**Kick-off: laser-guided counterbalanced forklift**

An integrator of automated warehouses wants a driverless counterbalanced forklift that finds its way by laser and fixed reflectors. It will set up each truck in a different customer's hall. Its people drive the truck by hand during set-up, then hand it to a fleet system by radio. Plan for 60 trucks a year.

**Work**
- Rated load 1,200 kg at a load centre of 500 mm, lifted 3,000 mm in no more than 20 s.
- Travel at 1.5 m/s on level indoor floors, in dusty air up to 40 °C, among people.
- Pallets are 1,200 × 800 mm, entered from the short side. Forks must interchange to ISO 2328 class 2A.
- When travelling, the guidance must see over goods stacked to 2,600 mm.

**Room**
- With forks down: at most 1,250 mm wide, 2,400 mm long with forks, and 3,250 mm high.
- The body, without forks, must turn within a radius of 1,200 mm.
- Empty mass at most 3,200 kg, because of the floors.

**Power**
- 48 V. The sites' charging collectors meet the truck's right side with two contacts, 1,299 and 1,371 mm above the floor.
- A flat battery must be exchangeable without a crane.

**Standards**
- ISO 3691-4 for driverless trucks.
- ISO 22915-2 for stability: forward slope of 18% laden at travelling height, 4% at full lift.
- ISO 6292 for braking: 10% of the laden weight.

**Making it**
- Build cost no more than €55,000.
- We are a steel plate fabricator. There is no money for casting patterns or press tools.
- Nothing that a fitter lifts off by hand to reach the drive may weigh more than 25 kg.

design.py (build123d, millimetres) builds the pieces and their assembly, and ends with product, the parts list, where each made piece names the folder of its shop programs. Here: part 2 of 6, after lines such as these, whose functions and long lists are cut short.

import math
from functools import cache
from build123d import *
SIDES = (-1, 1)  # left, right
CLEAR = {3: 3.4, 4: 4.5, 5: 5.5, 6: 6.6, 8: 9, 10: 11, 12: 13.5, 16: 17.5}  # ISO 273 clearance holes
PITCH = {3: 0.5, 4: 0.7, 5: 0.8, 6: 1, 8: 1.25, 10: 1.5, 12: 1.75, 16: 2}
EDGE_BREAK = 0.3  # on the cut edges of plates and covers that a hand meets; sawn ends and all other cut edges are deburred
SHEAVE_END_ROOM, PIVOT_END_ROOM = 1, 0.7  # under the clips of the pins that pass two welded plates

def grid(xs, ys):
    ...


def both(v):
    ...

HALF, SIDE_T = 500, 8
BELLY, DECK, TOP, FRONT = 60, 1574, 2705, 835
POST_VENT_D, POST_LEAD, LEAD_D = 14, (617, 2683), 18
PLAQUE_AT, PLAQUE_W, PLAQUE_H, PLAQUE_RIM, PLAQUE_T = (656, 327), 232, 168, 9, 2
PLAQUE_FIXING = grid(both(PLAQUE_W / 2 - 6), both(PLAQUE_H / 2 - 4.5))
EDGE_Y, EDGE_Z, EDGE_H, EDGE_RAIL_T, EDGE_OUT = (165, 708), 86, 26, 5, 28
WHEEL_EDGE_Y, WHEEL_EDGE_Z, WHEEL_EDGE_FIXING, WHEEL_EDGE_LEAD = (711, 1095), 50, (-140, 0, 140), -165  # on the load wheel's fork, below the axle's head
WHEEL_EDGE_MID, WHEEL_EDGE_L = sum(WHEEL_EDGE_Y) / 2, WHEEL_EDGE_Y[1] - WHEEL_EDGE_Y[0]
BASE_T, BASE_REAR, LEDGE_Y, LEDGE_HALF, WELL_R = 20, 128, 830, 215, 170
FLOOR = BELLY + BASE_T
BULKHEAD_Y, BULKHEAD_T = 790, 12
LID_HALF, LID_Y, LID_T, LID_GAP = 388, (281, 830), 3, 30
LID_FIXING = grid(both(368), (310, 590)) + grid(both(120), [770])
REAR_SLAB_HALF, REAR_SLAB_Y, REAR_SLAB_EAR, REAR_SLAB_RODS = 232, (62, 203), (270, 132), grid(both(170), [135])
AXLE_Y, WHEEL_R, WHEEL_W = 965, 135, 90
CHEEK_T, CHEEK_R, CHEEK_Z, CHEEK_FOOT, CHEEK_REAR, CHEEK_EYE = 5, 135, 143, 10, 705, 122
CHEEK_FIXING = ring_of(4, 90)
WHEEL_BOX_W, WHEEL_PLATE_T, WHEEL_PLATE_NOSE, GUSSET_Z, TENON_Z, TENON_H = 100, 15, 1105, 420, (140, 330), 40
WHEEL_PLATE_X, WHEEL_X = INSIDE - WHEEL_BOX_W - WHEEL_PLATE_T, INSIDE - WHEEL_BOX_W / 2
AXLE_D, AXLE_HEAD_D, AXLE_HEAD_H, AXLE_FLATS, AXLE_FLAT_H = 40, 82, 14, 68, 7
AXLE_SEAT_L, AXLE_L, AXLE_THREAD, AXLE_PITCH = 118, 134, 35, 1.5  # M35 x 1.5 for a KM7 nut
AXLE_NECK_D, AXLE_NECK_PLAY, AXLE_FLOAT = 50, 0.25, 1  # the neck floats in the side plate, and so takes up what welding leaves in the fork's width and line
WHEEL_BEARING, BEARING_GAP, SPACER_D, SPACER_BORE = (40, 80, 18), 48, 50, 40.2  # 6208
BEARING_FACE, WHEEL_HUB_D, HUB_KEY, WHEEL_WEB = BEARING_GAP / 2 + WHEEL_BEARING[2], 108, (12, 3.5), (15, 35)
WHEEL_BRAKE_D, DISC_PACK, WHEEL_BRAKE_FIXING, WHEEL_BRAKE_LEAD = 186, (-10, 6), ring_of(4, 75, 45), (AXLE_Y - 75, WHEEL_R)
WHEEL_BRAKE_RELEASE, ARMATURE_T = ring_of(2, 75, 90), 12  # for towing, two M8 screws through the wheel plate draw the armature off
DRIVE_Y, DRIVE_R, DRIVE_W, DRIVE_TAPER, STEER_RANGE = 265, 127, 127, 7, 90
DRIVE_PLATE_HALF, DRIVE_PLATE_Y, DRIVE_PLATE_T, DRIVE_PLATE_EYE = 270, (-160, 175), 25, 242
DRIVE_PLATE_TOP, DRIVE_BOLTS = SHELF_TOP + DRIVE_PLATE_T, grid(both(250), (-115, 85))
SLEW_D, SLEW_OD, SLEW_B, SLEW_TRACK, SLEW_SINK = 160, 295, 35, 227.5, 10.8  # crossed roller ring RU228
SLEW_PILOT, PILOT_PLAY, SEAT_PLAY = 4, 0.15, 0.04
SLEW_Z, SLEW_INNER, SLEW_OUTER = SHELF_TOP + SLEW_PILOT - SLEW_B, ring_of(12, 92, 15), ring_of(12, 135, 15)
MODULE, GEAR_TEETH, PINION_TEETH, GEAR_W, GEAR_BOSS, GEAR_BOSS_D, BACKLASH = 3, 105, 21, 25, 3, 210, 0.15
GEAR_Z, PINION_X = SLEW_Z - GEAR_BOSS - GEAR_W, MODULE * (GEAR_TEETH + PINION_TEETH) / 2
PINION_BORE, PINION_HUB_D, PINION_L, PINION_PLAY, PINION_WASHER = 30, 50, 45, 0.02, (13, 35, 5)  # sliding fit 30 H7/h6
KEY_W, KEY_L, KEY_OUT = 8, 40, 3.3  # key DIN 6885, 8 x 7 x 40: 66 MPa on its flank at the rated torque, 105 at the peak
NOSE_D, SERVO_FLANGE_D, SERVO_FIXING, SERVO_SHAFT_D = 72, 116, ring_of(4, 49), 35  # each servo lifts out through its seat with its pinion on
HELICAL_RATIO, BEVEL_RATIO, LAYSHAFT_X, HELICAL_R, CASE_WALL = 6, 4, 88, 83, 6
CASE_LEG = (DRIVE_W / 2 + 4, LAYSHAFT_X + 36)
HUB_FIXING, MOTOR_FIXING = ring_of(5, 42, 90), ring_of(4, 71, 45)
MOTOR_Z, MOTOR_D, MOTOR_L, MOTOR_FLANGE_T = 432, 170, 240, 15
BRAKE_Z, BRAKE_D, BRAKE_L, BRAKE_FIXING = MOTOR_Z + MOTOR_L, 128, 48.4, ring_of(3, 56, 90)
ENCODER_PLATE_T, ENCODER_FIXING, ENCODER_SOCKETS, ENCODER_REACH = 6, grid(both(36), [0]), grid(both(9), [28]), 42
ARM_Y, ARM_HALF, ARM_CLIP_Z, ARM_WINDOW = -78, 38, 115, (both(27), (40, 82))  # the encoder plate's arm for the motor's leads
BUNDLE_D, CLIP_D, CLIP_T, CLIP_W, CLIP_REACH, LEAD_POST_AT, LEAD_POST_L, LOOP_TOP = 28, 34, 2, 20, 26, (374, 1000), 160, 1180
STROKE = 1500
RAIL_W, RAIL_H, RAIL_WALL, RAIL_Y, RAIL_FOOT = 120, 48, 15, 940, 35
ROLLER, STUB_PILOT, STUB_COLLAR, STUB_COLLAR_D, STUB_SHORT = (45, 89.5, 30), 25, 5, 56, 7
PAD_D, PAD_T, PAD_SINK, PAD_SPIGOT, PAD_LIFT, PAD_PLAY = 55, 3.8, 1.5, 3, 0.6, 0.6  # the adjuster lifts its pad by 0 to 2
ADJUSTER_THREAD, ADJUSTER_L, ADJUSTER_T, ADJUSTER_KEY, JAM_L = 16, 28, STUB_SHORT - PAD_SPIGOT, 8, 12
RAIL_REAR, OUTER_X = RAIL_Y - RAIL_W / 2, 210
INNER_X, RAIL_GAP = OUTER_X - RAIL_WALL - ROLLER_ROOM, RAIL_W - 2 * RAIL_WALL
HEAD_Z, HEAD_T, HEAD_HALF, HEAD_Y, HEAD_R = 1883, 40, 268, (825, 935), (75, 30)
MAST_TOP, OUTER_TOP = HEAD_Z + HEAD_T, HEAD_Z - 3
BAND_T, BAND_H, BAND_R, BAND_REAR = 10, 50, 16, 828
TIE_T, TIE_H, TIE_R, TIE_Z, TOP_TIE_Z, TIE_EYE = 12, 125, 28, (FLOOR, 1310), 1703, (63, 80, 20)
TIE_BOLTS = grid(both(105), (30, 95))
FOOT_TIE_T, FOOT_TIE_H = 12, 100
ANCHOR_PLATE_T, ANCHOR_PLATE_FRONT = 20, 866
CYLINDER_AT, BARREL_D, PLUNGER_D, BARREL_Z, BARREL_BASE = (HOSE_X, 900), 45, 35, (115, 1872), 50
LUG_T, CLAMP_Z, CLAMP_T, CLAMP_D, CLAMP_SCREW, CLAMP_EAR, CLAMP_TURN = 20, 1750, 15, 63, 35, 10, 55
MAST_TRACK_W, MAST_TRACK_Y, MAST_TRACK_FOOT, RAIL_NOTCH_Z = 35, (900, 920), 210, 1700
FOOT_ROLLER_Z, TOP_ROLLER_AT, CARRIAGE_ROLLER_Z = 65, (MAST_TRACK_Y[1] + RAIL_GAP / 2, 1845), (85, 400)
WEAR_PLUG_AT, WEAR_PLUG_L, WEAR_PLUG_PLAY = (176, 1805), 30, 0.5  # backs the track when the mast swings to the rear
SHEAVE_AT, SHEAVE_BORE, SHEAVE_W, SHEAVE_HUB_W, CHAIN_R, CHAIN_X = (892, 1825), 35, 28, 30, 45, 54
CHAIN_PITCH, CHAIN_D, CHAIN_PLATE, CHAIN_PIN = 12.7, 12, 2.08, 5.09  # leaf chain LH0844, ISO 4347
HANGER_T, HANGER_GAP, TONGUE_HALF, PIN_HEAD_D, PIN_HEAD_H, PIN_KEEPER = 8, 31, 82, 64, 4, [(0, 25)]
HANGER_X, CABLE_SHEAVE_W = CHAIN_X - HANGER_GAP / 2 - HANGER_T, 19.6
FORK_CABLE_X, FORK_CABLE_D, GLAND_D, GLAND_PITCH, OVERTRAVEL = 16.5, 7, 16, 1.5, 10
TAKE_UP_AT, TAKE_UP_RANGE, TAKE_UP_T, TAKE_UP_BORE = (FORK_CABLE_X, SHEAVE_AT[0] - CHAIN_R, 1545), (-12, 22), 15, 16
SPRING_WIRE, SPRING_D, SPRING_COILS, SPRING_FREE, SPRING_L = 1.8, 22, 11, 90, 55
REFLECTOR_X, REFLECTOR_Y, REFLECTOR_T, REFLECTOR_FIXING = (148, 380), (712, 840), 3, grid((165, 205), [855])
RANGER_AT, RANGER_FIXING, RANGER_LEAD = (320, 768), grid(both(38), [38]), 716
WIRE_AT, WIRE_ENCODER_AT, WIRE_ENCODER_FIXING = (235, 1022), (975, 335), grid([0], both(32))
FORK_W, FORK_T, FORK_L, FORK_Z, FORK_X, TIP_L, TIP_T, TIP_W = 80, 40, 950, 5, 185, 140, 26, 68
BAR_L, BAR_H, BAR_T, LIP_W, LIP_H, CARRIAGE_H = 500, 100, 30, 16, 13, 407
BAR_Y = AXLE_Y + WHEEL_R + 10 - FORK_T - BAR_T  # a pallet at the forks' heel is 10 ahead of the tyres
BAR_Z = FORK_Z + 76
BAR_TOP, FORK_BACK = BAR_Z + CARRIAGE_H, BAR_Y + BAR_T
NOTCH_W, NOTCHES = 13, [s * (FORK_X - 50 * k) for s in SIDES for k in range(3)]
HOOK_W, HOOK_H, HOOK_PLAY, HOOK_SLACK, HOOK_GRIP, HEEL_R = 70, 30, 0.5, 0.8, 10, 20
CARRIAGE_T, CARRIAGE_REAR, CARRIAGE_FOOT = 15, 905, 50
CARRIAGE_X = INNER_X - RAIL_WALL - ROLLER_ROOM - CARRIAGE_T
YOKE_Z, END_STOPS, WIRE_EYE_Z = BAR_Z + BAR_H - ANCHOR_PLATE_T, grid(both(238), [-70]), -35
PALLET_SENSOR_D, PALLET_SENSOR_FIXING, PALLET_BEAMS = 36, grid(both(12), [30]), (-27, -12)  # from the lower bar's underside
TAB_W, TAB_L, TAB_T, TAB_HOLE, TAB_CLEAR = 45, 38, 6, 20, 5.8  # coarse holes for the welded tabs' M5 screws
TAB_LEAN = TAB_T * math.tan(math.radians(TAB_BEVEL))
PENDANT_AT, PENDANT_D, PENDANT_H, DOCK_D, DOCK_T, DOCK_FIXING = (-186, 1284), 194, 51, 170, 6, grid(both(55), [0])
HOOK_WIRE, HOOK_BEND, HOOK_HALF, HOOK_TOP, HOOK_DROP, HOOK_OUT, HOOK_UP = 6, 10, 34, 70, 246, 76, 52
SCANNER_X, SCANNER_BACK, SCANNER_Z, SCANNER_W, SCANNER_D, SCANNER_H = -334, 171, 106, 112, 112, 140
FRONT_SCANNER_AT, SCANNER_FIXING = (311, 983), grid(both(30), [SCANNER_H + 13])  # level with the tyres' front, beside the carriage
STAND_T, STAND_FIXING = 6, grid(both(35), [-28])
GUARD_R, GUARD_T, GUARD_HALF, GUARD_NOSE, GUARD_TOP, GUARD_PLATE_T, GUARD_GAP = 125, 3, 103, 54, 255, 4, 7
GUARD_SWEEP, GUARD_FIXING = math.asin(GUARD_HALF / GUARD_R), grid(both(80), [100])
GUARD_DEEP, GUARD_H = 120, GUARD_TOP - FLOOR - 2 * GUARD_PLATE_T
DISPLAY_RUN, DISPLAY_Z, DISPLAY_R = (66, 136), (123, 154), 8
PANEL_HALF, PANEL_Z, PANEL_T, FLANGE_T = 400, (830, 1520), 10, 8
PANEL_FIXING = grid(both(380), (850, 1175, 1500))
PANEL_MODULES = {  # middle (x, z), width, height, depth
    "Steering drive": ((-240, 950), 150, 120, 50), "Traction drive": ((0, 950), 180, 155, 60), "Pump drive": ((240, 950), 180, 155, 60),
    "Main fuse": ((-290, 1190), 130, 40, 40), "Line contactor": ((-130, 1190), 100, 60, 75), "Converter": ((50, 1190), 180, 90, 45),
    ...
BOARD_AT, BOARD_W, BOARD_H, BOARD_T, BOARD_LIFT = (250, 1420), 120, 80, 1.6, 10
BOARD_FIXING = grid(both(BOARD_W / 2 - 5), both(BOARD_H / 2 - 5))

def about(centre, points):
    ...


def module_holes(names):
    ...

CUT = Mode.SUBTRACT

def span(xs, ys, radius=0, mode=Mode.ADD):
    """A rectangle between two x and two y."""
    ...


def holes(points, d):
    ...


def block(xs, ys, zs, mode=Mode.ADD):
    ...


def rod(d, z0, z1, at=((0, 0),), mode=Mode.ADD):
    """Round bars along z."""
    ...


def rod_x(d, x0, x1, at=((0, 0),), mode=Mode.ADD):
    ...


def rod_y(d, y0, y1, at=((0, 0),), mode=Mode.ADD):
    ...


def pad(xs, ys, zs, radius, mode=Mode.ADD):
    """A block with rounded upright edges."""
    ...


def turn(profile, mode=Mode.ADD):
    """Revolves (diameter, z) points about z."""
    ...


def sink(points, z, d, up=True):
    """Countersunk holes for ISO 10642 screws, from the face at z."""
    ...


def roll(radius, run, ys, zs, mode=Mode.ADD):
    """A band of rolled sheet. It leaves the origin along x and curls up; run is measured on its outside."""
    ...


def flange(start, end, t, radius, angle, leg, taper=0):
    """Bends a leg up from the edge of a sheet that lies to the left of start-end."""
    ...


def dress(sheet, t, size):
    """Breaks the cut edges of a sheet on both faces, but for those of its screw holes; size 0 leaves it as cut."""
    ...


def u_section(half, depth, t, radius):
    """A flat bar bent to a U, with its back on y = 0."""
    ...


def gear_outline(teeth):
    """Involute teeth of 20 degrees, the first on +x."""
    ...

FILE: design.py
@cache
def make_cover_tab():
    with BuildPart() as tab:
        with BuildSketch(Plane.YZ):
            Polygon((0, 0), (TAB_L, 0), (TAB_L, TAB_T), (-TAB_LEAN, TAB_T), align=None)
        extrude(amount=TAB_W / 2, both=True)
        rod(5, 0, TAB_T, [(0, TAB_HOLE)], CUT)
    return tab.part


@cache
def make_lid(edge=EDGE_BREAK):
    """Drawn upside down, as it lies on the brake."""
    with BuildPart() as lid:
        with BuildSketch() as outline:
            span(both(LID_HALF), LID_Y)
            fillet(outline.vertices().group_by(Axis.Y)[-1], 8)
            holes(LID_FIXING, CLEAR[6])
            holes([(-x, y) for x, y in about(RANGER_AT, RANGER_FIXING)], CLEAR[5])
            holes([(-RANGER_AT[0], RANGER_LEAD)], LEAD_D)
        extrude(amount=LID_T)
        flange((-LID_HALF, LID_Y[0]), (LID_HALF, LID_Y[0]), LID_T, LID_T, 90, LID_GAP - LID_T - 1)
        dress(lid, LID_T, edge)
    return lid.part


@cache
def make_cheek(side):
    """Cover of the load wheel's fork, drawn about the axle."""
    heel, centre = (CHEEK_REAR - AXLE_Y, BELLY - WHEEL_R), (0, CHEEK_Z - WHEEL_R)
    slope = math.atan2(centre[1] - heel[1], -heel[0]) + math.asin(CHEEK_R / math.dist(heel, centre))
    shoulder, foot = (-CHEEK_R * math.sin(slope), centre[1] + CHEEK_R * math.cos(slope)), CHEEK_FOOT - WHEEL_R
    with BuildPart() as cheek:
        with BuildSketch():
            with BuildLine():
                Polyline(shoulder, heel, (heel[0], foot), (CHEEK_R, foot), (CHEEK_R, centre[1]))
                ThreePointArc((CHEEK_R, centre[1]), (0, centre[1] + CHEEK_R), shoulder)
            make_face()
            holes([(0, 0)], CHEEK_EYE)
            holes([(WHEEL_EDGE_MID + y - AXLE_Y, WHEEL_EDGE_Z - WHEEL_R) for y in WHEEL_EDGE_FIXING], CLEAR[5])
            holes([(WHEEL_EDGE_MID + WHEEL_EDGE_LEAD - AXLE_Y, WHEEL_EDGE_Z - WHEEL_R)], 7)
        extrude(amount=CHEEK_T)
        sink(CHEEK_FIXING, CHEEK_T * (side > 0), 5, up=side > 0)
    return cheek.part


@cache
def make_plaque():
    with BuildPart() as plate:
        with BuildSketch():
            RectangleRounded(PLAQUE_W, PLAQUE_H, 2)
            holes(PLAQUE_FIXING, CLEAR[3])
        extrude(amount=PLAQUE_T)
    return plate.part


@cache
def make_plaque_face():
    with BuildPart() as face:
        with BuildSketch():
            RectangleRounded(PLAQUE_W - 4, PLAQUE_H - 2 * PLAQUE_RIM, 2)
        extrude(amount=PLAQUE_T)
    return face.part


@cache
def make_edge_rail(length, fixing, lead):
    with BuildPart() as rail:
        with BuildSketch():
            Rectangle(length, EDGE_H)
            holes(grid(both(lead), [0]), 7)
        extrude(amount=EDGE_RAIL_T)
        sink(grid(fixing, [0]), EDGE_RAIL_T, 5)
    return rail.part


@cache
def make_guard_wall():
    """Its y runs upward from the base; the long slot lets the beam out, the short one shows the display."""
    length = 2 * GUARD_R * GUARD_SWEEP
    with BuildPart() as wall:
        roll(GUARD_R, (0, length), (0, GUARD_H), (0, GUARD_T))
        roll(GUARD_R, DISPLAY_RUN, DISPLAY_Z, (-1, GUARD_T + 1), CUT)
        fillet(wall.edges().filter_by(lambda edge: abs(edge.length - GUARD_T) < 0.01 and 1 < edge.center().Y < GUARD_H - 1), DISPLAY_R)
        roll(GUARD_R, (8, length - 8), (26, 80), (-1, GUARD_T + 1), CUT)
    return wall.part


@cache
def make_guard_plate():
    wing = GUARD_R * (1 - math.cos(GUARD_SWEEP))
    with BuildPart() as plate:
        with BuildSketch():
            with BuildLine():
                ThreePointArc((-GUARD_HALF, wing), (0, 0), (GUARD_HALF, wing))
                Polyline((GUARD_HALF, wing), (GUARD_HALF, GUARD_DEEP), (-GUARD_HALF, GUARD_DEEP), (-GUARD_HALF, wing))
            make_face()
            span(both(SCANNER_W / 2 + 5), (66, 200), 6, CUT)
            holes(GUARD_FIXING, CLEAR[6])
        extrude(amount=GUARD_PLATE_T)
    return plate.part


@cache
def make_guard_side():
    """Carries a knock on the wall down to the foot plate, behind the scanned field."""
    with BuildPart() as plate:
        with BuildSketch():
            span((GUARD_R - (GUARD_R - GUARD_T) * math.cos(GUARD_SWEEP), GUARD_DEEP), (0, GUARD_H))
        extrude(amount=GUARD_PLATE_T)
    return plate.part


@cache
def make_scanner_stand():
    height = SCANNER_Z - FLOOR + SCANNER_FIXING[0][1]
    with BuildPart() as stand:
        with BuildSketch():
            span(both(SCANNER_W / 2), (BASE_REAR - SCANNER_BACK, -STAND_T))
            holes(STAND_FIXING, CLEAR[6])
        extrude(amount=STAND_T)
        flange((SCANNER_W / 2, -STAND_T), (-SCANNER_W / 2, -STAND_T), STAND_T, STAND_T, 90, height + 12 - 2 * STAND_T)
        rod_y(6, 0, STAND_T, [(x, height) for x, _ in SCANNER_FIXING], CUT)
    return stand.part


@cache
def make_pendant_dock():
    with BuildPart() as dock:
        with BuildSketch():
            Circle(DOCK_D / 2)
            span(both(DOCK_D), (-DOCK_D, -HOOK_TOP), mode=CUT)
            holes(DOCK_FIXING, 4)
            holes([(0, 0)], LEAD_D)
        extrude(amount=DOCK_T)
    return dock.part


def cable_hook_corners():
    leg = [(-HOOK_TOP, 0), (-HOOK_DROP, 0), (-HOOK_DROP, HOOK_OUT), (HOOK_UP - HOOK_DROP, HOOK_OUT)]
    return [(-HOOK_HALF, *p) for p in leg] + [(HOOK_HALF, *p) for p in reversed(leg)]


@cache
def make_cable_hook():
    with BuildPart() as hook:
        with BuildLine() as wire:
            FilletPolyline(*cable_hook_corners(), radius=HOOK_BEND)
        with BuildSketch(Plane(cable_hook_corners()[0], z_dir=(0, -1, 0))):
            Circle(HOOK_WIRE / 2)
        sweep(path=wire.wire())
    return hook.part


# ---------------------------------------------------------------- wheels and steering
def axle_profile():
    """The neck's shoulder clamps both bearings, their spacer and the brake against the wheel plate."""
    neck, seat, relief, shoulder = AXLE_NECK_D - AXLE_NECK_PLAY, AXLE_D - 0.02, AXLE_THREAD - 2.4, WHEEL_X + BEARING_FACE - HALF
    return [(0, AXLE_HEAD_H), (AXLE_HEAD_D - 2, AXLE_HEAD_H), (AXLE_HEAD_D, AXLE_HEAD_H - 1), (AXLE_HEAD_D, AXLE_FLOAT), (neck, AXLE_FLOAT), (neck, shoulder + 0.5),
            (neck - 1, shoulder), (seat, shoulder), (seat, 2 - AXLE_SEAT_L), (seat - 4, -AXLE_SEAT_L), (relief, -AXLE_SEAT_L), (relief, -AXLE_SEAT_L - 3),
            (AXLE_THREAD, -AXLE_SEAT_L - 3), (AXLE_THREAD, 1.2 - AXLE_L), (relief, -AXLE_L), (0, -AXLE_L)]


@cache
def make_axle():
    with BuildPart() as axle:
        turn(axle_profile())
        for s in SIDES:  # spanner flats
            block(both(AXLE_HEAD_D), (s * AXLE_FLATS / 2, s * AXLE_HEAD_D), (AXLE_HEAD_H - AXLE_FLAT_H, AXLE_HEAD_H), CUT)
    return axle.part


def ring_profile(bore, outside, length, edge=0.5):
    return [(bore + 2 * edge, 0), (outside - 2 * edge, 0), (outside, edge), (outside, length - edge), (outside - 2 * edge, length),
            (bore + 2 * edge, length), (bore, length - edge), (bore, edge)]


@cache
def make_spacer(length):
    with BuildPart() as spacer:
        turn(ring_profile(SPACER_BORE, SPACER_D, length))
    return spacer.part


def drive_plate_outline(seat_d):
    with BuildSketch(mode=Mode.PRIVATE) as outline:
        span(both(DRIVE_PLATE_HALF), DRIVE_PLATE_Y, 20)
        holes([(0, 0)], DRIVE_PLATE_EYE)
        holes(grid(both(PINION_X), [0]), seat_d)
    return outline.face()


@cache
def make_drive_plate():
    """The slewing ring's pilot and the two servos' seats are machined in one set-up, and so fix the gears' centres."""
    with BuildPart() as plate:
        extrude(drive_plate_outline(NOSE_D + SEAT_PLAY), DRIVE_PLATE_T)
        rod(SLEW_OD + PILOT_PLAY, 0, SLEW_PILOT, mode=CUT)
        rod(CLEAR[16], 0, DRIVE_PLATE_T, DRIVE_BOLTS, CUT)
        rod(16, 0, DRIVE_PLATE_T, about((0, -DRIVE_Y), REAR_SLAB_RODS), CUT)
        rod(10, 0, DRIVE_PLATE_T, SLEW_OUTER, CUT)
        rod(6, 0, DRIVE_PLATE_T, [p for x in both(PINION_X) for p in about((x, 0), SERVO_FIXING)], CUT)
    return plate.part


GEAR_D, PINION_D = (MODULE * (teeth + 2) for teeth in (GEAR_TEETH, PINION_TEETH))
GEAR_BLANK = [(SLEW_D + 2, 0), (GEAR_D, 0), (GEAR_D, GEAR_W), (GEAR_BOSS_D, GEAR_W), (GEAR_BOSS_D, GEAR_W + GEAR_BOSS), (SLEW_D, GEAR_W + GEAR_BOSS), (SLEW_D, 1)]
PINION_BLANK = [(PINION_BORE, 0), (PINION_D, 0), (PINION_D, GEAR_W), (PINION_HUB_D, GEAR_W), (PINION_HUB_D, PINION_L), (PINION_BORE + 1, PINION_L), (PINION_BORE, PINION_L - 0.5)]


def bore_of(blank):
    """The room inside a gear blank."""
    inside = sorted((p for p in blank if p[0] < min(blank)[0] + 3), key=lambda p: p[1])
    return [(0, inside[0][1]), *inside, (0, inside[-1][1])]


@cache
def make_ring_gear():
    with BuildPart() as gear:
        extrude(gear_outline(GEAR_TEETH), GEAR_W, dir=(0, 0, 1))
        rod(GEAR_BOSS_D, GEAR_W, GEAR_W + GEAR_BOSS)  # bears on the inner ring only
        turn(bore_of(GEAR_BLANK), CUT)
        rod(CLEAR[10], 0, GEAR_W + GEAR_BOSS, SLEW_INNER, CUT)
    return gear.part


@cache
def make_pinion():
    with BuildPart() as gear:
        extrude(gear_outline(PINION_TEETH), GEAR_W, dir=(0, 0, 1))
        rod(PINION_HUB_D, GEAR_W, PINION_L)
        turn(bore_of(PINION_BLANK), CUT)
        block((0, PINION_BORE / 2 + KEY_OUT), both(KEY_W / 2), (0, PINION_L), CUT)
    return gear.part


@cache
def make_encoder_plate():
    """Its arm holds the turret's end of the cable loop; the motor's three leads pass through the window."""
    t = ENCODER_PLATE_T
    with BuildPart() as plate:
        with BuildSketch():
            Circle(BRAKE_D / 2 + 2)
            span(both(BRAKE_D), (-BRAKE_D, -50), mode=CUT)
            span(both(ARM_HALF), (ARM_Y + 2 * t, 0))
            holes([(0, 0)], 24)
            holes(BRAKE_FIXING, CLEAR[6])
            holes(ENCODER_FIXING, 4)
        extrude(amount=t)
        flange((-ARM_HALF, ARM_Y + 2 * t), (ARM_HALF, ARM_Y + 2 * t), t, t, 90, ARM_CLIP_Z + CLIP_W / 2 + 2 - 2 * t)
        with BuildSketch(Plane.XZ.offset(-ARM_Y)):
            span(*ARM_WINDOW, 6)
            with Locations((CLIP_REACH, ARM_CLIP_Z)):
                Circle(6 / 2)
        extrude(amount=-t, mode=CUT)
    return plate.part


# ---------------------------------------------------------------- mast, carriage and forks
def rail_section():
    """Rolled mast channel, with its back on y = 0."""
    with BuildSketch(mode=Mode.PRIVATE) as section:
        span(both(RAIL_W / 2), (0, RAIL_H))
        span(both(RAIL_GAP / 2), (RAIL_WALL, RAIL_H), mode=CUT)
    return section.sketch


@cache
def make_outer_rail(side):
    """Its front flange, toward x = side, stops short: the top roller stands there, and the foot roller goes in below it."""
    in_web = lambda y, z: (side * (y - RAIL_Y), z - RAIL_FOOT)
    with BuildPart() as rail:
        extrude(rail_section(), OUTER_TOP - RAIL_FOOT)
        block((0, side * RAIL_W), (RAIL_WALL, RAIL_H), (RAIL_NOTCH_Z - RAIL_FOOT, OUTER_TOP), CUT)
        rod_y(STUB_PILOT, 0, RAIL_WALL, [in_web(*TOP_ROLLER_AT)], CUT)
        rod_x(16, 0, -side * RAIL_W, [(OUTER_X - WEAR_PLUG_AT[0], WEAR_PLUG_AT[1] - RAIL_FOOT)], CUT)
        if side > 0:
            rod_y(6, 0, RAIL_WALL, [in_web(*p) for p in about(WIRE_ENCODER_AT, WIRE_ENCODER_FIXING)], CUT)
    return rail.part


@cache
def make_inner_rail():
    with BuildPart() as rail:
        extrude(rail_section(), MAST_TOP - RAIL_FOOT)
        rod_y(STUB_PILOT, 0, RAIL_WALL, [(0, FOOT_ROLLER_Z - RAIL_FOOT)], CUT)
    return rail.part


@cache
def make_mast_track():
    """Flat bar on the inner rail's back; the top roller runs on its front. Welded with an unbroken 4 mm fillet on each side, and then pressed straight with its rail to 0.5."""
    with BuildPart() as track:
        block(both(MAST_TRACK_W / 2), MAST_TRACK_Y, (MAST_TRACK_FOOT, OUTER_TOP))
    return track.part


@cache
def make_tie(bolted, edge=EDGE_BREAK):
    with BuildPart() as tie:
        extrude(u_section(OUTER_X, RAIL_REAR - BULKHEAD_Y, TIE_T, TIE_R), TIE_H)
        dress(tie, TIE_T, edge)
        if bolted:
            rod_y(CLEAR[12], 0, TIE_T, TIE_BOLTS, CUT)
        else:
            rod_x(TIE_EYE[2], *both(OUTER_X), [TIE_EYE[:2]], CUT)  # lifting eyes
    return tie.part


@cache
def make_anchor_plate():
    """Takes the pull of both chains, inside the top tie; drawn about the chains' line."""
    chain_y = SHEAVE_AT[0] - CHAIN_R
    with BuildPart() as plate:
        with BuildSketch() as outline:
            span(both(OUTER_X - TIE_T - 0.3), (BULKHEAD_Y + TIE_T - chain_y, ANCHOR_PLATE_FRONT - chain_y))
            fillet(outline.vertices().group_by(Axis.Y)[0], TIE_R)
            holes(grid(both(CHAIN_X), [0]), CLEAR[16])
            holes([(FORK_CABLE_X, 0)], LEAD_D)
        extrude(amount=ANCHOR_PLATE_T)
    return plate.part


@cache
def make_cylinder_lug():
    """Drawn about the cylinder's axis, for the right side."""
    with BuildPart() as lug:
        with BuildSketch() as outline:
            span((OUTER_X - CYLINDER_AT[0], 26), (-24, 45))
            fillet(outline.vertices().group_by(Axis.X)[-1], 15)
            holes([(0, 0)], CLEAR[12])
        extrude(amount=LUG_T)
    return lug.part


@cache
def make_cylinder_clamp():
    """A slit ring, welded to the rail and drawn shut on the barrel by one screw."""
    with BuildPart() as clamp:
        with BuildSketch():
            Circle(CLAMP_D / 2)
            span((0, CLAMP_SCREW + 9), both(CLAMP_EAR), 3)
            with Locations(Rot(0, 0, -CLAMP_TURN)):  # the foot, toward the rail
                foot = CYLINDER_AT[0] - OUTER_X
                Rectangle(foot, 40, align=(Align.MAX, Align.CENTER))
                with Locations((-foot, 0)):
                    Rectangle(CLAMP_D, CLAMP_D, align=(Align.MAX, Align.CENTER), mode=CUT)
            holes([(0, 0)], BARREL_D + 0.1)
            span((0, CLAMP_D), both(1), mode=CUT)
        extrude(amount=CLAMP_T)
        rod_y(CLEAR[6], -CLAMP_EAR - 5, 0, [(CLAMP_SCREW, CLAMP_T / 2)], CUT)
        rod_y(6, 0, CLAMP_EAR + 5, [(CLAMP_SCREW, CLAMP_T / 2)], CUT)
    return clamp.part


@cache
def make_mast_head(edge=EDGE_BREAK):
    """The tongue in its middle reaches over the sheaves, and carries their four hangers."""
    with BuildPart() as head:
        with BuildSketch() as outline:
            span(both(HEAD_HALF), HEAD_Y)
            fillet(outline.vertices().group_by(Axis.Y)[0], HEAD_R[0])
            fillet(outline.vertices().group_by(Axis.Y)[-1], HEAD_R[1])
            for s in SIDES:
                span((s * TONGUE_HALF, s * (INNER_X + 0.5)), (RAIL_REAR, 2 * RAIL_Y), mode=CUT)
            holes(grid(both(CYLINDER_AT[0]), CYLINDER_AT[1:]), CLEAR[12])
            holes(REFLECTOR_FIXING, 8 - 1.2)
        extrude(amount=HEAD_T)
        rod(8, HEAD_T - 18, HEAD_T, REFLECTOR_FIXING, CUT)
        dress(head, HEAD_T, edge)
    return head.part


@cache
def make_head_band():
    with BuildPart() as band:
        extrude(u_section(INNER_X, RAIL_REAR - BAND_REAR, BAND_T, BAND_R), BAND_H)
    return band.part


@cache
def make_foot_tie(edge=EDGE_BREAK):
    with BuildPart() as tie:
        with BuildSketch():
            span(both(INNER_X - 8), (0, FOOT_TIE_H), 5)
        extrude(amount=FOOT_TIE_T)
        dress(tie, FOOT_TIE_T, edge)
    return tie.part


@cache
def make_sheave_hanger():
    """One on each side of a sheave, welded along the head's tongue and down its band; the finger keeps the carriage in the mast."""
    rear, front, top = BAND_REAR + BAND_T - SHEAVE_AT[0], HEAD_Y[1] - 5 - SHEAVE_AT[0], HEAD_Z - SHEAVE_AT[1]
    finger, stop = CARRIAGE_REAR - SHEAVE_AT[0], YOKE_Z + ANCHOR_PLATE_T + STROKE + OVERTRAVEL - SHEAVE_AT[1]
    with BuildPart() as hanger:
        with BuildSketch():
            Polygon((rear, top), (rear, 0), (-20, -35), (finger - 10, -60), (finger - 5, stop), (finger + 17, stop), (front, -20), (front, top), align=None)
            holes([(0, 0)], SHEAVE_BORE + 0.3)
            holes(PIN_KEEPER, 5)
        extrude(amount=HANGER_T)
    return hanger.part


STUB_END, PIN_GRIP, STUB_TAP, STUB_DRILL = STUB_COLLAR + ROLLER[2] - STUB_SHORT, 2 * HANGER_T + HANGER_GAP, 20, 25


def roller_stub_profile():
    """z = 0 is the face that it is welded to; it is tapped right through for the pad's adjuster."""
    seat, pilot = ROLLER[0] + 0.02, RAIL_WALL - 2
    return [(ADJUSTER_THREAD, STUB_END), (seat - 2, STUB_END), (seat, STUB_END - 1), (seat, STUB_COLLAR), (STUB_COLLAR_D, STUB_COLLAR), (STUB_COLLAR_D, 0),
            (STUB_PILOT - 0.1, 0), (STUB_PILOT - 0.1, 1 - pilot), (STUB_PILOT - 2.1, -pilot), (ADJUSTER_THREAD, -pilot)]


def sheave_stub_profile():
    """A headed pin through both hangers, with a groove to DIN 471; z = 0 is under its head."""
    seat, groove, end = SHEAVE_BORE - 0.02, PIN_GRIP + SHEAVE_END_ROOM, PIN_GRIP + 4.5
    return [(0, end), (seat - 2, end), (seat, end - 1), (seat, groove + 1.6), (33, groove + 1.6), (33, groove), (seat, groove), (seat, 0), (PIN_HEAD_D, 0),
            (PIN_HEAD_D, 0.5 - PIN_HEAD_H), (PIN_HEAD_D - 1, -PIN_HEAD_H), (0, -PIN_HEAD_H)]


def end_thread(face, way):
    """A blind M8 hole in the end at z = face."""
    rod(8, face, face + way * STUB_TAP, mode=CUT)
    turn([(0, face), (6.8, face), (6.8, face + way * STUB_DRILL), (0, face + way * (STUB_DRILL + 0.3 * 6.8))], CUT)


@cache
def make_roller_stub():
    with BuildPart() as stub:
        turn(roller_stub_profile())
    return stub.part


@cache
def make_sheave_stub():
    with BuildPart() as stub:
        turn(sheave_stub_profile())
        end_thread(-PIN_HEAD_H, 1)
        sink(PIN_KEEPER, -PIN_HEAD_H, 5, up=False)  # the screw that keeps it from turning
    return stub.part


PAD_SPIGOT_D, ADJUSTER_TAP, KEY_DEEP, KEY_DRILL = ROLLER[0] - 0.2, 17, 8, (8.2, 11)


def pad_adjuster_profile():
    """Its head backs the pad inside the roller's bore; z = 0 is under the head."""
    d, core = ADJUSTER_THREAD, ADJUSTER_THREAD - 3
    return [(0, ADJUSTER_T), (PAD_SPIGOT_D, ADJUSTER_T), (PAD_SPIGOT_D, 0), (core, 0), (core, -3), (d, -3), (d, 1.5 - ADJUSTER_L), (core, -ADJUSTER_L), (0, -ADJUSTER_L)]


@cache
def make_pad_adjuster():
    """Turned by a hexagon key from behind the stub, and locked there by a jam screw."""
    d, floor = KEY_DRILL[0], KEY_DRILL[1] - ADJUSTER_L
    with BuildPart() as adjuster:
        turn(pad_adjuster_profile())
        rod(6, ADJUSTER_T - ADJUSTER_TAP, ADJUSTER_T, mode=CUT)
        rod(6 - PITCH[6], -ADJUSTER_L, ADJUSTER_T, mode=CUT)
        turn([(0, -ADJUSTER_L), (d, -ADJUSTER_L), (d, floor), (0, floor + 0.3 * d)], CUT)
        hexagon(ADJUSTER_KEY + 0.1, -ADJUSTER_L, KEY_DEEP - ADJUSTER_L, CUT)
    return adjuster.part

def thrust_pad_profile():
    """Its spigot enters the roller's bore, and its countersunk screw, tightened to 2 N m, lies below the sliding face."""
    head, seat, spigot = 2.24 * 6, PAD_T - PAD_SINK, PAD_SPIGOT_D
    return [(head, PAD_T), (PAD_D - 2, PAD_T), (PAD_D, PAD_T - 1), (PAD_D, 0), (spigot, 0), (spigot, 0.5 - PAD_SPIGOT), (spigot - 1, -PAD_SPIGOT),
            (CLEAR[6], -PAD_SPIGOT), (CLEAR[6], seat - (head - CLEAR[6]) / 2), (head, seat)]


@cache
def make_thrust_pad():
    """Takes the side thrust on the rail's web, and keeps the roller on its stub."""
    with BuildPart() as slider:
        turn(thrust_pad_profile())
    return slider.part


TAKE_UP_COLLAR, TAKE_UP_WAY, GLAND_TAP, GLAND_DRILL = (24, 20), 8.5, 11, 14
TAKE_UP_GROOVE = SPRING_L + TAKE_UP_T - TAKE_UP_RANGE[0]


def take_up_profile():
    """z = 0 is the spring's seat. The shoulder stops it going up, and a DIN 6799 clip going down."""
    (collar, foot), guide, stem = TAKE_UP_COLLAR, SPRING_D - 2 * SPRING_WIRE - 0.4, TAKE_UP_BORE - 0.2
    shoulder, groove, top = SPRING_L - TAKE_UP_RANGE[1], TAKE_UP_GROOVE, TAKE_UP_GROOVE + 5
    return [(TAKE_UP_WAY, top), (stem - 1, top), (stem, top - 0.5), (stem, groove + 1.35), (12, groove + 1.35), (12, groove), (stem, groove), (stem, shoulder),
            (guide, shoulder), (guide, 0), (collar, 0), (collar, 0.5 - foot), (collar - 1, -foot), (TAKE_UP_WAY, -foot)]


@cache
def make_take_up_sleeve():
    """The cable runs through it, and is gripped by the gland in its foot."""
    foot, core = -TAKE_UP_COLLAR[1], GLAND_D - GLAND_PITCH
    with BuildPart() as sleeve:
        turn(take_up_profile())
        rod(GLAND_D, foot, foot + GLAND_TAP, mode=CUT)
        turn([(0, foot), (core, foot), (core, foot + GLAND_DRILL), (0, foot + GLAND_DRILL + 0.3 * core)], CUT)
    return sleeve.part


@cache
def make_take_up_spring():
    with BuildPart() as spring:
        rod(SPRING_D, 0, SPRING_L)
        rod(SPRING_D - 2 * SPRING_WIRE, 0, SPRING_L, mode=CUT)
    return spring.part


CABLE_SHEAVE_D, CABLE_GROOVE_D, CABLE_GROOVE_W, CABLE_SHEAVE_BORE = 106, 83, 8, 10.2  # its rim runs 5 from the mast head, which keeps the cable in the groove


def cable_sheave_profile():
    low, high = (CABLE_SHEAVE_W - CABLE_GROOVE_W) / 2, (CABLE_SHEAVE_W + CABLE_GROOVE_W) / 2
    return [(CABLE_SHEAVE_BORE, 0), (CABLE_SHEAVE_D, 0), (CABLE_SHEAVE_D, low), (CABLE_GROOVE_D, low), (CABLE_GROOVE_D, high),
            (CABLE_SHEAVE_D, high), (CABLE_SHEAVE_D, CABLE_SHEAVE_W), (CABLE_SHEAVE_BORE, CABLE_SHEAVE_W)]


@cache
def make_cable_sheave():
    with BuildPart() as sheave:
        turn(cable_sheave_profile())
    return sheave.part


@cache
def make_reflector():
    """The height sensor's target, which rises with the mast head."""
    (left, right), (rear, front), t = REFLECTOR_X, REFLECTOR_Y, REFLECTOR_T
    with BuildPart() as plate:
        with BuildSketch():
            span((left, right), (rear, front))
            span((left, REFLECTOR_FIXING[1][0] + 15), (rear, RAIL_REAR - 10))
            holes(REFLECTOR_FIXING, CLEAR[8])
        extrude(amount=t)
        flange((left, rear), (right, rear), t, t, 70, 28, taper=22)
        flange((left, RAIL_REAR - 10), (left, rear + 8), t, t, 90, 18)
    return plate.part


@cache
def make_carriage_plate():
    """Its lower front corner is cut back for the forks' hooks."""
    with BuildPart() as plate:
        with BuildSketch() as outline:
            span((CARRIAGE_REAR, BAR_Y), (CARRIAGE_FOOT, BAR_TOP - LIP_H))
            chamfer(outline.vertices().group_by(Axis.X)[0], 10)
            chamfer(outline.vertices().group_by(Axis.Y)[0].sort_by(Axis.X)[-1], BAR_Z + LIP_H - CARRIAGE_FOOT)
            holes(grid([RAIL_Y], CARRIAGE_ROLLER_Z), STUB_PILOT)
        extrude(amount=CARRIAGE_T)
    return plate.part


@cache
def make_carriage_bar():
    """ISO 2328 class 2 bar, but its lip still lacks the standard's slope: the forks hook over this lip, and their lock screws drop into its notches."""
    with BuildPart() as bar:
        block(both(BAR_L / 2), (0, BAR_T), (-BAR_H, 0))
        block(both(BAR_L / 2), (0, BAR_T - LIP_W), (-LIP_H, 0), CUT)
        for x in NOTCHES:
            block((x - NOTCH_W / 2, x + NOTCH_W / 2), (0, BAR_T), (-LIP_H, 0), CUT)
        rod_y(10, 0, BAR_T, END_STOPS, CUT)  # both bars are drilled alike
        rod_y(6, 0, BAR_T, [(WIRE_AT[0], WIRE_EYE_Z)], CUT)
        rod_y(5, 0, BAR_T, [(x, -z) for x, z in PALLET_SENSOR_FIXING], CUT)
    return bar.part


@cache
def make_chain_yoke():
    """Drawn about the chains' line."""
    chain_y = SHEAVE_AT[0] + CHAIN_R
    with BuildPart() as yoke:
        with BuildSketch():
            span(both(CARRIAGE_X), (CARRIAGE_REAR - chain_y, BAR_Y - chain_y))
            holes(grid(both(CHAIN_X), [0]), CLEAR[16])
            holes([(FORK_CABLE_X, 0)], GLAND_D)
        extrude(amount=ANCHOR_PLATE_T)
    return yoke.part


FORK_H = BAR_TOP + HOOK_H - FORK_Z


def fork_outline():
    tip = FORK_T + FORK_L
    with BuildSketch(mode=Mode.PRIVATE) as outline:
        Polygon((0, 0), (tip - TIP_L, 0), (tip, FORK_T - TIP_T), (tip, FORK_T), (FORK_T, FORK_T), (FORK_T, FORK_H - 10), (FORK_T - 10, FORK_H), (0, FORK_H), align=None)
        for corner, radius in (((0, 0), HEEL_R + 25), ((FORK_T, FORK_T), HEEL_R)):
            fillet(outline.vertices().sort_by_distance((*corner, 0))[0], radius)
    return outline.face()


@cache
def make_fork():
    """Forged fork arm as sold, with its hooks to ISO 2328 class 2A; drawn on its side about the heel."""
    tip = FORK_T + FORK_L
    with BuildPart() as fork:
        extrude(fork_outline(), FORK_W / 2, both=True)
        with BuildSketch(Plane.XZ):
            for s in SIDES:
                Polygon(*[(tip - TIP_L, s * FORK_W / 2), (tip, s * TIP_W / 2), (tip, s * FORK_W / 2)][::s], align=None)
        extrude(amount=FORK_T, both=True, mode=CUT)
        for seat, way in ((BAR_TOP - FORK_Z, 1), (BAR_Z - HOOK_SLACK - FORK_Z, -1)):
            block((-BAR_T, 0), (seat, seat + way * HOOK_H), both(HOOK_W / 2))
            block((-BAR_T, -LIP_W - HOOK_PLAY), (seat, seat - way * HOOK_GRIP), both(HOOK_W / 2))
        rod_y(12, FORK_H - HOOK_H, FORK_H, [(-LIP_W / 2, 0)], CUT)
    return fork.part


# ---------------------------------------------------------------- control panel
@cache
def make_control_panel():
    with BuildPart() as panel:
        with BuildSketch():
            span(both(PANEL_HALF), PANEL_Z, 10)
            holes(PANEL_FIXING, CLEAR[8])
            holes(module_holes(PANEL_MODULES), 5)
            holes(about(BOARD_AT, BOARD_FIXING), 3)
            holes([LEAD_POST_AT], 6)
        extrude(amount=PANEL_T)
    return panel.part


@cache
def make_signal_board():
    with BuildPart() as board:
        with BuildSketch():
            Rectangle(BOARD_W, BOARD_H)
            holes(BOARD_FIXING, 3.2)
        extrude(amount=BOARD_T)
    return board.part


# ---------------------------------------------------------------- standard parts
SOCKET_HEAD = {3: 5.5, 4: 7, 5: 8.5, 6: 10, 8: 13, 10: 16, 12: 18, 16: 24}
SOCKET_KEY = {3: 2.5, 4: 3, 5: 4, 6: 5, 8: 6, 10: 8, 12: 10, 16: 14}
SMALL_KEY = {3: 2, 4: 2.5, 5: 3, 6: 4, 8: 5}
BUTTON_HEAD = {3: 5.7, 4: 7.6, 5: 9.5, 6: 10.5, 8: 14}


def hexagon(flats, z0, z1, mode=Mode.ADD):
    with BuildSketch(Plane.XY.offset(z0), mode=Mode.PRIVATE) as plan:
        RegularPolygon(flats / 2, 6, major_radius=False)
    extrude(plan.sketch, z1 - z0, mode=mode)


def shank(d, length):
    return [(d, 0.4 - length), (d - 0.8, -length), (0, -length)]


@cache
def make_socket_screw(d, length):
    head = SOCKET_HEAD[d]
    with BuildPart() as screw:
        turn([(0, d), (head - 0.15 * d, d), (head, 0.9 * d), (head, 0), (d, 0), *shank(d, length)])
        hexagon(SOCKET_KEY[d], 0.45 * d, d, CUT)
    return screw.part


@cache
def make_button_screw(d, length):
    head, high = BUTTON_HEAD[d], 0.55 * d
    with BuildPart() as screw:
        turn([(0, high), (0.5 * head, high), (0.8 * head, 0.6 * high), (head, 0.15 * high), (head, 0), (d, 0), *shank(d, length)])
        hexagon(SMALL_KEY[d], 0.2 * d, high, CUT)
    return screw.part


@cache
def make_sunk_screw(d, length):
    with BuildPart() as screw:
        turn([(0, 0), (2.24 * d, 0), (d, -0.62 * d), *shank(d, length)])
        hexagon(SMALL_KEY[d], -0.45 * d, 0, CUT)
    return screw.part


@cache
def make_hex_bolt(d, length):
    with BuildPart() as bolt:
        turn([(0, 0), (d, 0), *shank(d, length)])
        hexagon(1.5 * d, 0, 0.625 * d)
    return bolt.part


@cache
def make_nut(d, flats, height):
    with BuildPart() as nut:
        hexagon(flats, 0, height)
        rod(d, 0, height, mode=CUT)
    return nut.part


@cache
def make_sleeve(bore, outside, length):
    with BuildPart() as sleeve:
        turn([(bore, 0), (outside, 0), (outside, length), (bore, length)])
    return sleeve.part


@cache
def make_grommet(hole, length):
    """A rubber bush that is pushed into a plate from z = 0."""
    with BuildPart() as grommet:
        turn([(hole - 3, 2), (hole + 4, 2), (hole + 4, 0), (hole + 0.2, 0), (hole + 0.2, 1 - length), (hole - 1, -length), (hole - 3, -length)])
    return grommet.part


@cache
def make_gland():
    with BuildPart() as gland:
        turn([(0, -8), (GLAND_D, -8), (GLAND_D, 0), (15.2, 0), (15.2, 5.5), (21.2, 5.5), (21.2, 19), (15.2, 25), (0, 25)])
        hexagon(19, 0, 3.5)
        rod(FORK_CABLE_D + 0.2, -8, 25, mode=CUT)
    return gland.part


@cache
def make_cable_clip():
    """Rubber-lined P-clip, drawn about its screw; the cables run along y."""
    middle = [(-CLIP_REACH, CLIP_D / 2)]
    with BuildPart() as clip:
        rod_y(CLIP_D, *both(CLIP_W / 2), middle)
        block((-CLIP_REACH, 8), both(CLIP_W / 2), (0, CLIP_T))
        rod_y(BUNDLE_D, *both(CLIP_W / 2), middle, CUT)
        rod(CLEAR[6], 0, CLIP_T, mode=CUT)
    return clip.part


@cache
def make_lead_post(length):
    with BuildPart() as post:
        turn([(0, 0), (6, 0), *shank(6, 9)])
        hexagon(13, 0, length)
        rod(6, length - 14, length, mode=CUT)
    return post.part


@cache
def make_threaded_rod(d, length):
    """z = 0 is its upper end."""
    with BuildPart() as stud:
        turn([(0, 0), (d - 0.8, 0), (d, -0.4), *shank(d, length)])
    return stud.part


@cache
def make_set_screw(length):
    """M16, with a flat point."""
    with BuildPart() as screw:
        turn([(0, 0), (15, 0), (16, -0.5), (16, 2 - length), (12, -length), (0, -length)])
        hexagon(8, -6.4, 0, CUT)
    return screw.part


EYE_RISE = BAR_Y - WIRE_AT[1]


@cache
def make_wire_eye():
    with BuildPart() as eye:
        turn([(0, 5), (17, 5), (17, 0), (6, 0), *shank(6, 13)])
        with Locations(Location((0, 0, EYE_RISE - 2), (90, 0, 0))):
            Torus(10, 3)
    return eye.part


@cache
def make_shoulder_screw():
    with BuildPart() as screw:
        turn([(0, 20), (9.98, 20), (9.98, 0), (8, 0), *shank(8, 13)])
        hexagon(16, 20, 26)
    return screw.part


@cache
def make_clip(groove, outside, t, mouth):
    """E-clip, open toward +x."""
    with BuildPart() as clip:
        turn([(groove, 0), (outside, 0), (outside, t), (groove, t)])
        block((0, outside), both(mouth / 2), (0, t), CUT)
    return clip.part


EXTERNAL_CIRCLIP_T = 1.5  # ring thickness
EXTERNAL_CIRCLIP_LUG = 5.6  # height of the lugs, across the ring
EXTERNAL_CIRCLIP_B = 3.9  # ring's width opposite the gap
EXTERNAL_CIRCLIP_HOLE = 2.5  # plier holes
EXTERNAL_CIRCLIP_WIDE = 5.0  # width of a lug, along the ring
EXTERNAL_CIRCLIP_GROOVE = 33  # groove diameter
EXTERNAL_CIRCLIP_GAP = 5.0  # gap between the lugs, fitted


def make_external_circlip_ring():
    inner = EXTERNAL_CIRCLIP_GROOVE / 2  # it sits on the groove's floor
    across = EXTERNAL_CIRCLIP_GAP / 2 + EXTERNAL_CIRCLIP_WIDE / 2  # from the middle to a plier hole
    with BuildPart() as ring:
        with BuildSketch() as flat:
            with Locations((0, 0.2 * EXTERNAL_CIRCLIP_B)):
                Circle(inner + 0.8 * EXTERNAL_CIRCLIP_B)  # off centre: the ring thins towards its lugs
            with Locations((-across, -0.6 * inner), (across, -0.6 * inner)):
                Rectangle(EXTERNAL_CIRCLIP_WIDE, inner + EXTERNAL_CIRCLIP_LUG, align=(Align.CENTER, Align.MAX))
            Circle(inner + EXTERNAL_CIRCLIP_LUG, mode=Mode.INTERSECT)
            Circle(inner, mode=Mode.SUBTRACT)
            Rectangle(EXTERNAL_CIRCLIP_GAP, inner + 2 * EXTERNAL_CIRCLIP_LUG, align=(Align.CENTER, Align.MAX), mode=Mode.SUBTRACT)
            fillet(flat.vertices(), 0.15 * EXTERNAL_CIRCLIP_B)
            down = math.sqrt((inner + EXTERNAL_CIRCLIP_LUG - EXTERNAL_CIRCLIP_HOLE) ** 2 - across**2)
            with Locations((-across, -down), (across, -down)):
                Circle(EXTERNAL_CIRCLIP_HOLE / 2, mode=Mode.SUBTRACT)  # for the pliers
        extrude(amount=EXTERNAL_CIRCLIP_T)
    return ring.part


@cache
def make_lock_nut():
    with BuildPart() as nut:
        turn([(AXLE_THREAD, 0), (52, 0), (52, 5), (44, 8), (AXLE_THREAD, 8)])
        with PolarLocations(26, 4):
            Box(4, 5, 20, mode=CUT)
    return nut.part


@cache
def make_inner_ring(bore, width):
    land = bore + 12
    with BuildPart() as ring:
        turn([(bore, 0), (land, 0), (land, width / 2 - 4), (land + 8, width / 2), (land, width / 2 + 4), (land, width), (bore, width)])
    return ring.part


def raceway(bore, width):
    land = bore + 12.1
    return [(land + 8, width), (land, width - 0.5), (land, width / 2 + 4), (land + 8, width / 2), (land, width / 2 - 4), (land, 0.5), (land + 8, 0)]


@cache
def make_outer_ring(bore, outside, width, edge):
    with BuildPart() as ring:
        turn([(outside - 2 * edge, 0), (outside, edge), (outside, width - edge), (outside - 2 * edge, width), *raceway(bore, width)])
    return ring.part


@cache
def make_chain_sheave():
    tread, rim, w = 2 * CHAIN_R - CHAIN_D - 1, 2 * CHAIN_R + 14, SHEAVE_W
    with BuildPart() as sheave:
        turn([(rim, 0), (rim, 3), (tread, 4), (tread, w - 4), (rim, w - 3), (rim, w), *raceway(SHEAVE_BORE, w)])
    return sheave.part


ANCHOR_SHANK, ANCHOR_PIN_Z, ANCHOR_HALF = (-22, 60), 81, 10  # each anchor takes up 25 of chain wear
CHAIN_END, INNER_LINKS = ANCHOR_PIN_Z + 2 * CHAIN_PITCH, both(2 * CHAIN_PLATE)


@cache
def make_chain_anchor():
    """Its head is a comb for the chain's two pairs of inner links."""
    with BuildPart() as anchor:
        rod(16, *ANCHOR_SHANK)
        block(both(ANCHOR_HALF), both(7), (ANCHOR_SHANK[1], ANCHOR_PIN_Z + 6))
        for x in INNER_LINKS:
            block((x - CHAIN_PLATE - 0.1, x + CHAIN_PLATE + 0.1), both(7), (ANCHOR_PIN_Z - 7, ANCHOR_PIN_Z + 6), CUT)
        rod_x(CHAIN_PIN + 0.05, *both(ANCHOR_HALF), [(0, ANCHOR_PIN_Z)], CUT)
    return anchor.part


@cache
def make_chain_end():
    """The last two pitches of a leaf chain, laced 4 x 4, drawn as they sit in the anchor."""
    outer_links = [(0, 2), *[(x, 1) for x in both(3.5 * CHAIN_PLATE)]]
    with BuildPart() as chain:
        for k, packs in enumerate(([(x, 2) for x in INNER_LINKS], outer_links)):
            for x, plates in packs:
                with BuildSketch(Plane.YZ.offset(x)):
                    with Locations((0, ANCHOR_PIN_Z + (k + 0.5) * CHAIN_PITCH)):
                        SlotCenterToCenter(CHAIN_PITCH, CHAIN_D, rotation=90)
                extrude(amount=plates * CHAIN_PLATE / 2 - 0.02, both=True)
        rod_x(CHAIN_PIN, *both(4.5 * CHAIN_PLATE), [(0, CHAIN_END - CHAIN_PITCH), (0, CHAIN_END)])
        rod_x(CHAIN_PIN + 0.05, *both(ANCHOR_HALF), [(0, ANCHOR_PIN_Z)], CUT)
    return chain.part


@cache
def make_anchor_pin():
    """z = 0 is under its head; the groove takes a DIN 6799 clip."""
    groove = -2 * ANCHOR_HALF - 0.2
    with BuildPart() as pin:
        turn([(0, 1.5), (8, 1.5), (8, 0), (CHAIN_PIN, 0), (CHAIN_PIN, groove), (4, groove), (4, groove - 0.74), (CHAIN_PIN, groove - 0.74), *shank(CHAIN_PIN, 2.5 - groove)])
    return pin.part


# ---------------------------------------------------------------- wheels, drive unit and steering, as bought
@cache
def make_load_wheel():
    """Its web stands outboard to leave room for the brake; the hub's waist keeps the bearings' spacer near the axis."""
    bore, rim, w, seat, hub = WHEEL_BEARING[1] - 0.02, 2 * WHEEL_R - 50, WHEEL_W / 2, BEARING_GAP / 2, WHEEL_HUB_D
    inside = [(SPACER_D + 2, seat - 4), (bore - 10, seat - 2), (bore - 10, seat), (bore, seat), (bore, w - 1), (bore + 2, w), (hub, w)]
    web = [(hub + 6, WHEEL_WEB[1]), (rim - 30, WHEEL_WEB[1]), (rim - 24, w), (rim, w), (rim, -w), (rim - 24, -w), (rim - 30, WHEEL_WEB[0]), (hub, WHEEL_WEB[0])]
    with BuildPart() as wheel:
        turn(inside + web + [(d, -z) for d, z in reversed(inside)])
        block((hub / 2 - 2, hub / 2 + HUB_KEY[1]), both(HUB_KEY[0] / 2), (DISC_PACK[0] - 10, WHEEL_WEB[0]))
    return wheel.part


@cache
def make_wheel_brake():
    """Magnet, springs and disc cage, on a back plate whose boss meets the inner bearing."""
    back, d, (near, far) = -WHEEL_BOX_W / 2, WHEEL_BRAKE_D, DISC_PACK
    with BuildPart() as body:
        turn([(SPACER_BORE, back), (d, back), (d, far + 4), (130, far + 4), (130, far), (d - 10, far), (d - 10, near), (120, near), (120, back + 4),
              (SPACER_D, back + 4), (SPACER_D, -BEARING_FACE), (SPACER_BORE, -BEARING_FACE)])
        rod(8, back, back + 18, WHEEL_BRAKE_FIXING, CUT)
        rod(CLEAR[8], back, near - ARMATURE_T, WHEEL_BRAKE_RELEASE, CUT)
        rod(8, near - ARMATURE_T, near, WHEEL_BRAKE_RELEASE, CUT)
    return body.part


@cache
def make_wheel_brake_discs():
    with BuildPart() as discs:
        turn(ring_profile(WHEEL_HUB_D + 0.1, WHEEL_BRAKE_D - 12, DISC_PACK[1] - DISC_PACK[0] - 0.2))
        block((0, WHEEL_HUB_D / 2 + HUB_KEY[1] + 0.3), both(HUB_KEY[0] / 2 + 0.03), (0, DISC_PACK[1] - DISC_PACK[0]), CUT)
    return discs.part


@cache
def make_tyre(radius, width, taper=0):
    """Each side wall leans in by the taper, from the rim to the tread."""
    with BuildPart() as tyre:
        turn([(2 * radius - 50, -width / 2), (2 * radius, taper - width / 2), (2 * radius, width / 2 - taper), (2 * radius - 50, width / 2)])
        fillet(tyre.edges().filter_by(GeomType.CIRCLE).group_by(SortBy.RADIUS)[-1], 8)
    return tyre.part


HUB_X, WEB_T, HELICAL_Z = 10, 12, (276, 298)


@cache
def make_drive_wheel():
    rim, w = 2 * DRIVE_R - 50, DRIVE_W / 2
    with BuildPart() as wheel:
        turn([(50.1, HUB_X), (rim - 20, HUB_X), (rim - 16, w), (rim, w), (rim, -w), (rim - 16, -w), (rim - 20, HUB_X - WEB_T), (50.1, HUB_X - WEB_T)])
        rod(CLEAR[12], -w, w, HUB_FIXING, CUT)
    return wheel.part


@cache
def make_gear_case():
    """Helical stage above, bevel stage beside the wheel; the neck centres the turret and carries the motor."""
    axle, leg = [(0, DRIVE_R)], CASE_LEG
    with BuildPart() as case:
        with BuildSketch(Plane.XY.offset(2 * DRIVE_R + 10)):
            Circle(60)
            span((0, LAYSHAFT_X), both(60))
            with Locations((LAYSHAFT_X, 0)):
                Circle(HELICAL_R)
        extrude(amount=GEAR_Z - 22 - 2 * DRIVE_R - 10)
        turn([(0, GEAR_Z - 22), (216, GEAR_Z - 22), (216, GEAR_Z), (SLEW_D - 0.05, GEAR_Z), (SLEW_D - 0.05, MOTOR_Z - 1), (SLEW_D - 2, MOTOR_Z), (0, MOTOR_Z)])
        pad(leg, both(48), (DRIVE_R, 2 * DRIVE_R + 10), 12)
        rod_x(150, *leg, axle)
        rod_x(84, HUB_X + 17, leg[0], axle)
        rod(2 * (HELICAL_R - CASE_WALL), HELICAL_Z[0] - 2, HELICAL_Z[1] + 2, [(LAYSHAFT_X, 0)], CUT)
        rod(30.1, DRIVE_R, HELICAL_Z[1] + 12, [(LAYSHAFT_X, 0)], CUT)
        rod(30.1, HELICAL_Z[0] - 2, MOTOR_Z, mode=CUT)
        rod(100, GEAR_Z + 10, MOTOR_Z, mode=CUT)
        rod_x(134, leg[0] + CASE_WALL, leg[1] - CASE_WALL, axle, CUT)
        rod_x(45.1, 0, leg[1] - CASE_WALL, axle, CUT)
        rod(10, GEAR_Z - 22, GEAR_Z, SLEW_INNER, CUT)
        rod(8, MOTOR_Z - 22, MOTOR_Z, MOTOR_FIXING, CUT)
    return case.part


@cache
def make_output_shaft():
    """Wheel flange, shaft and crown wheel, along z; the crown wheel lies outboard of its pinion, to leave room for the wide tyre."""
    near, far = CASE_LEG[0] + CASE_WALL, CASE_LEG[1] - CASE_WALL - 0.2
    with BuildPart() as shaft:
        turn([(0, 0), (48, 0), (50, 1), (50, HUB_X), (110, HUB_X), (110, HUB_X + 16), (45, HUB_X + 16), (45, near), (40, near), (40, LAYSHAFT_X + 11.5),
              (90, LAYSHAFT_X + 11.5), (124, LAYSHAFT_X + 15.5), (124, far), (0, far)])
        rod(12, HUB_X, HUB_X + 16, HUB_FIXING, CUT)
    return shaft.part
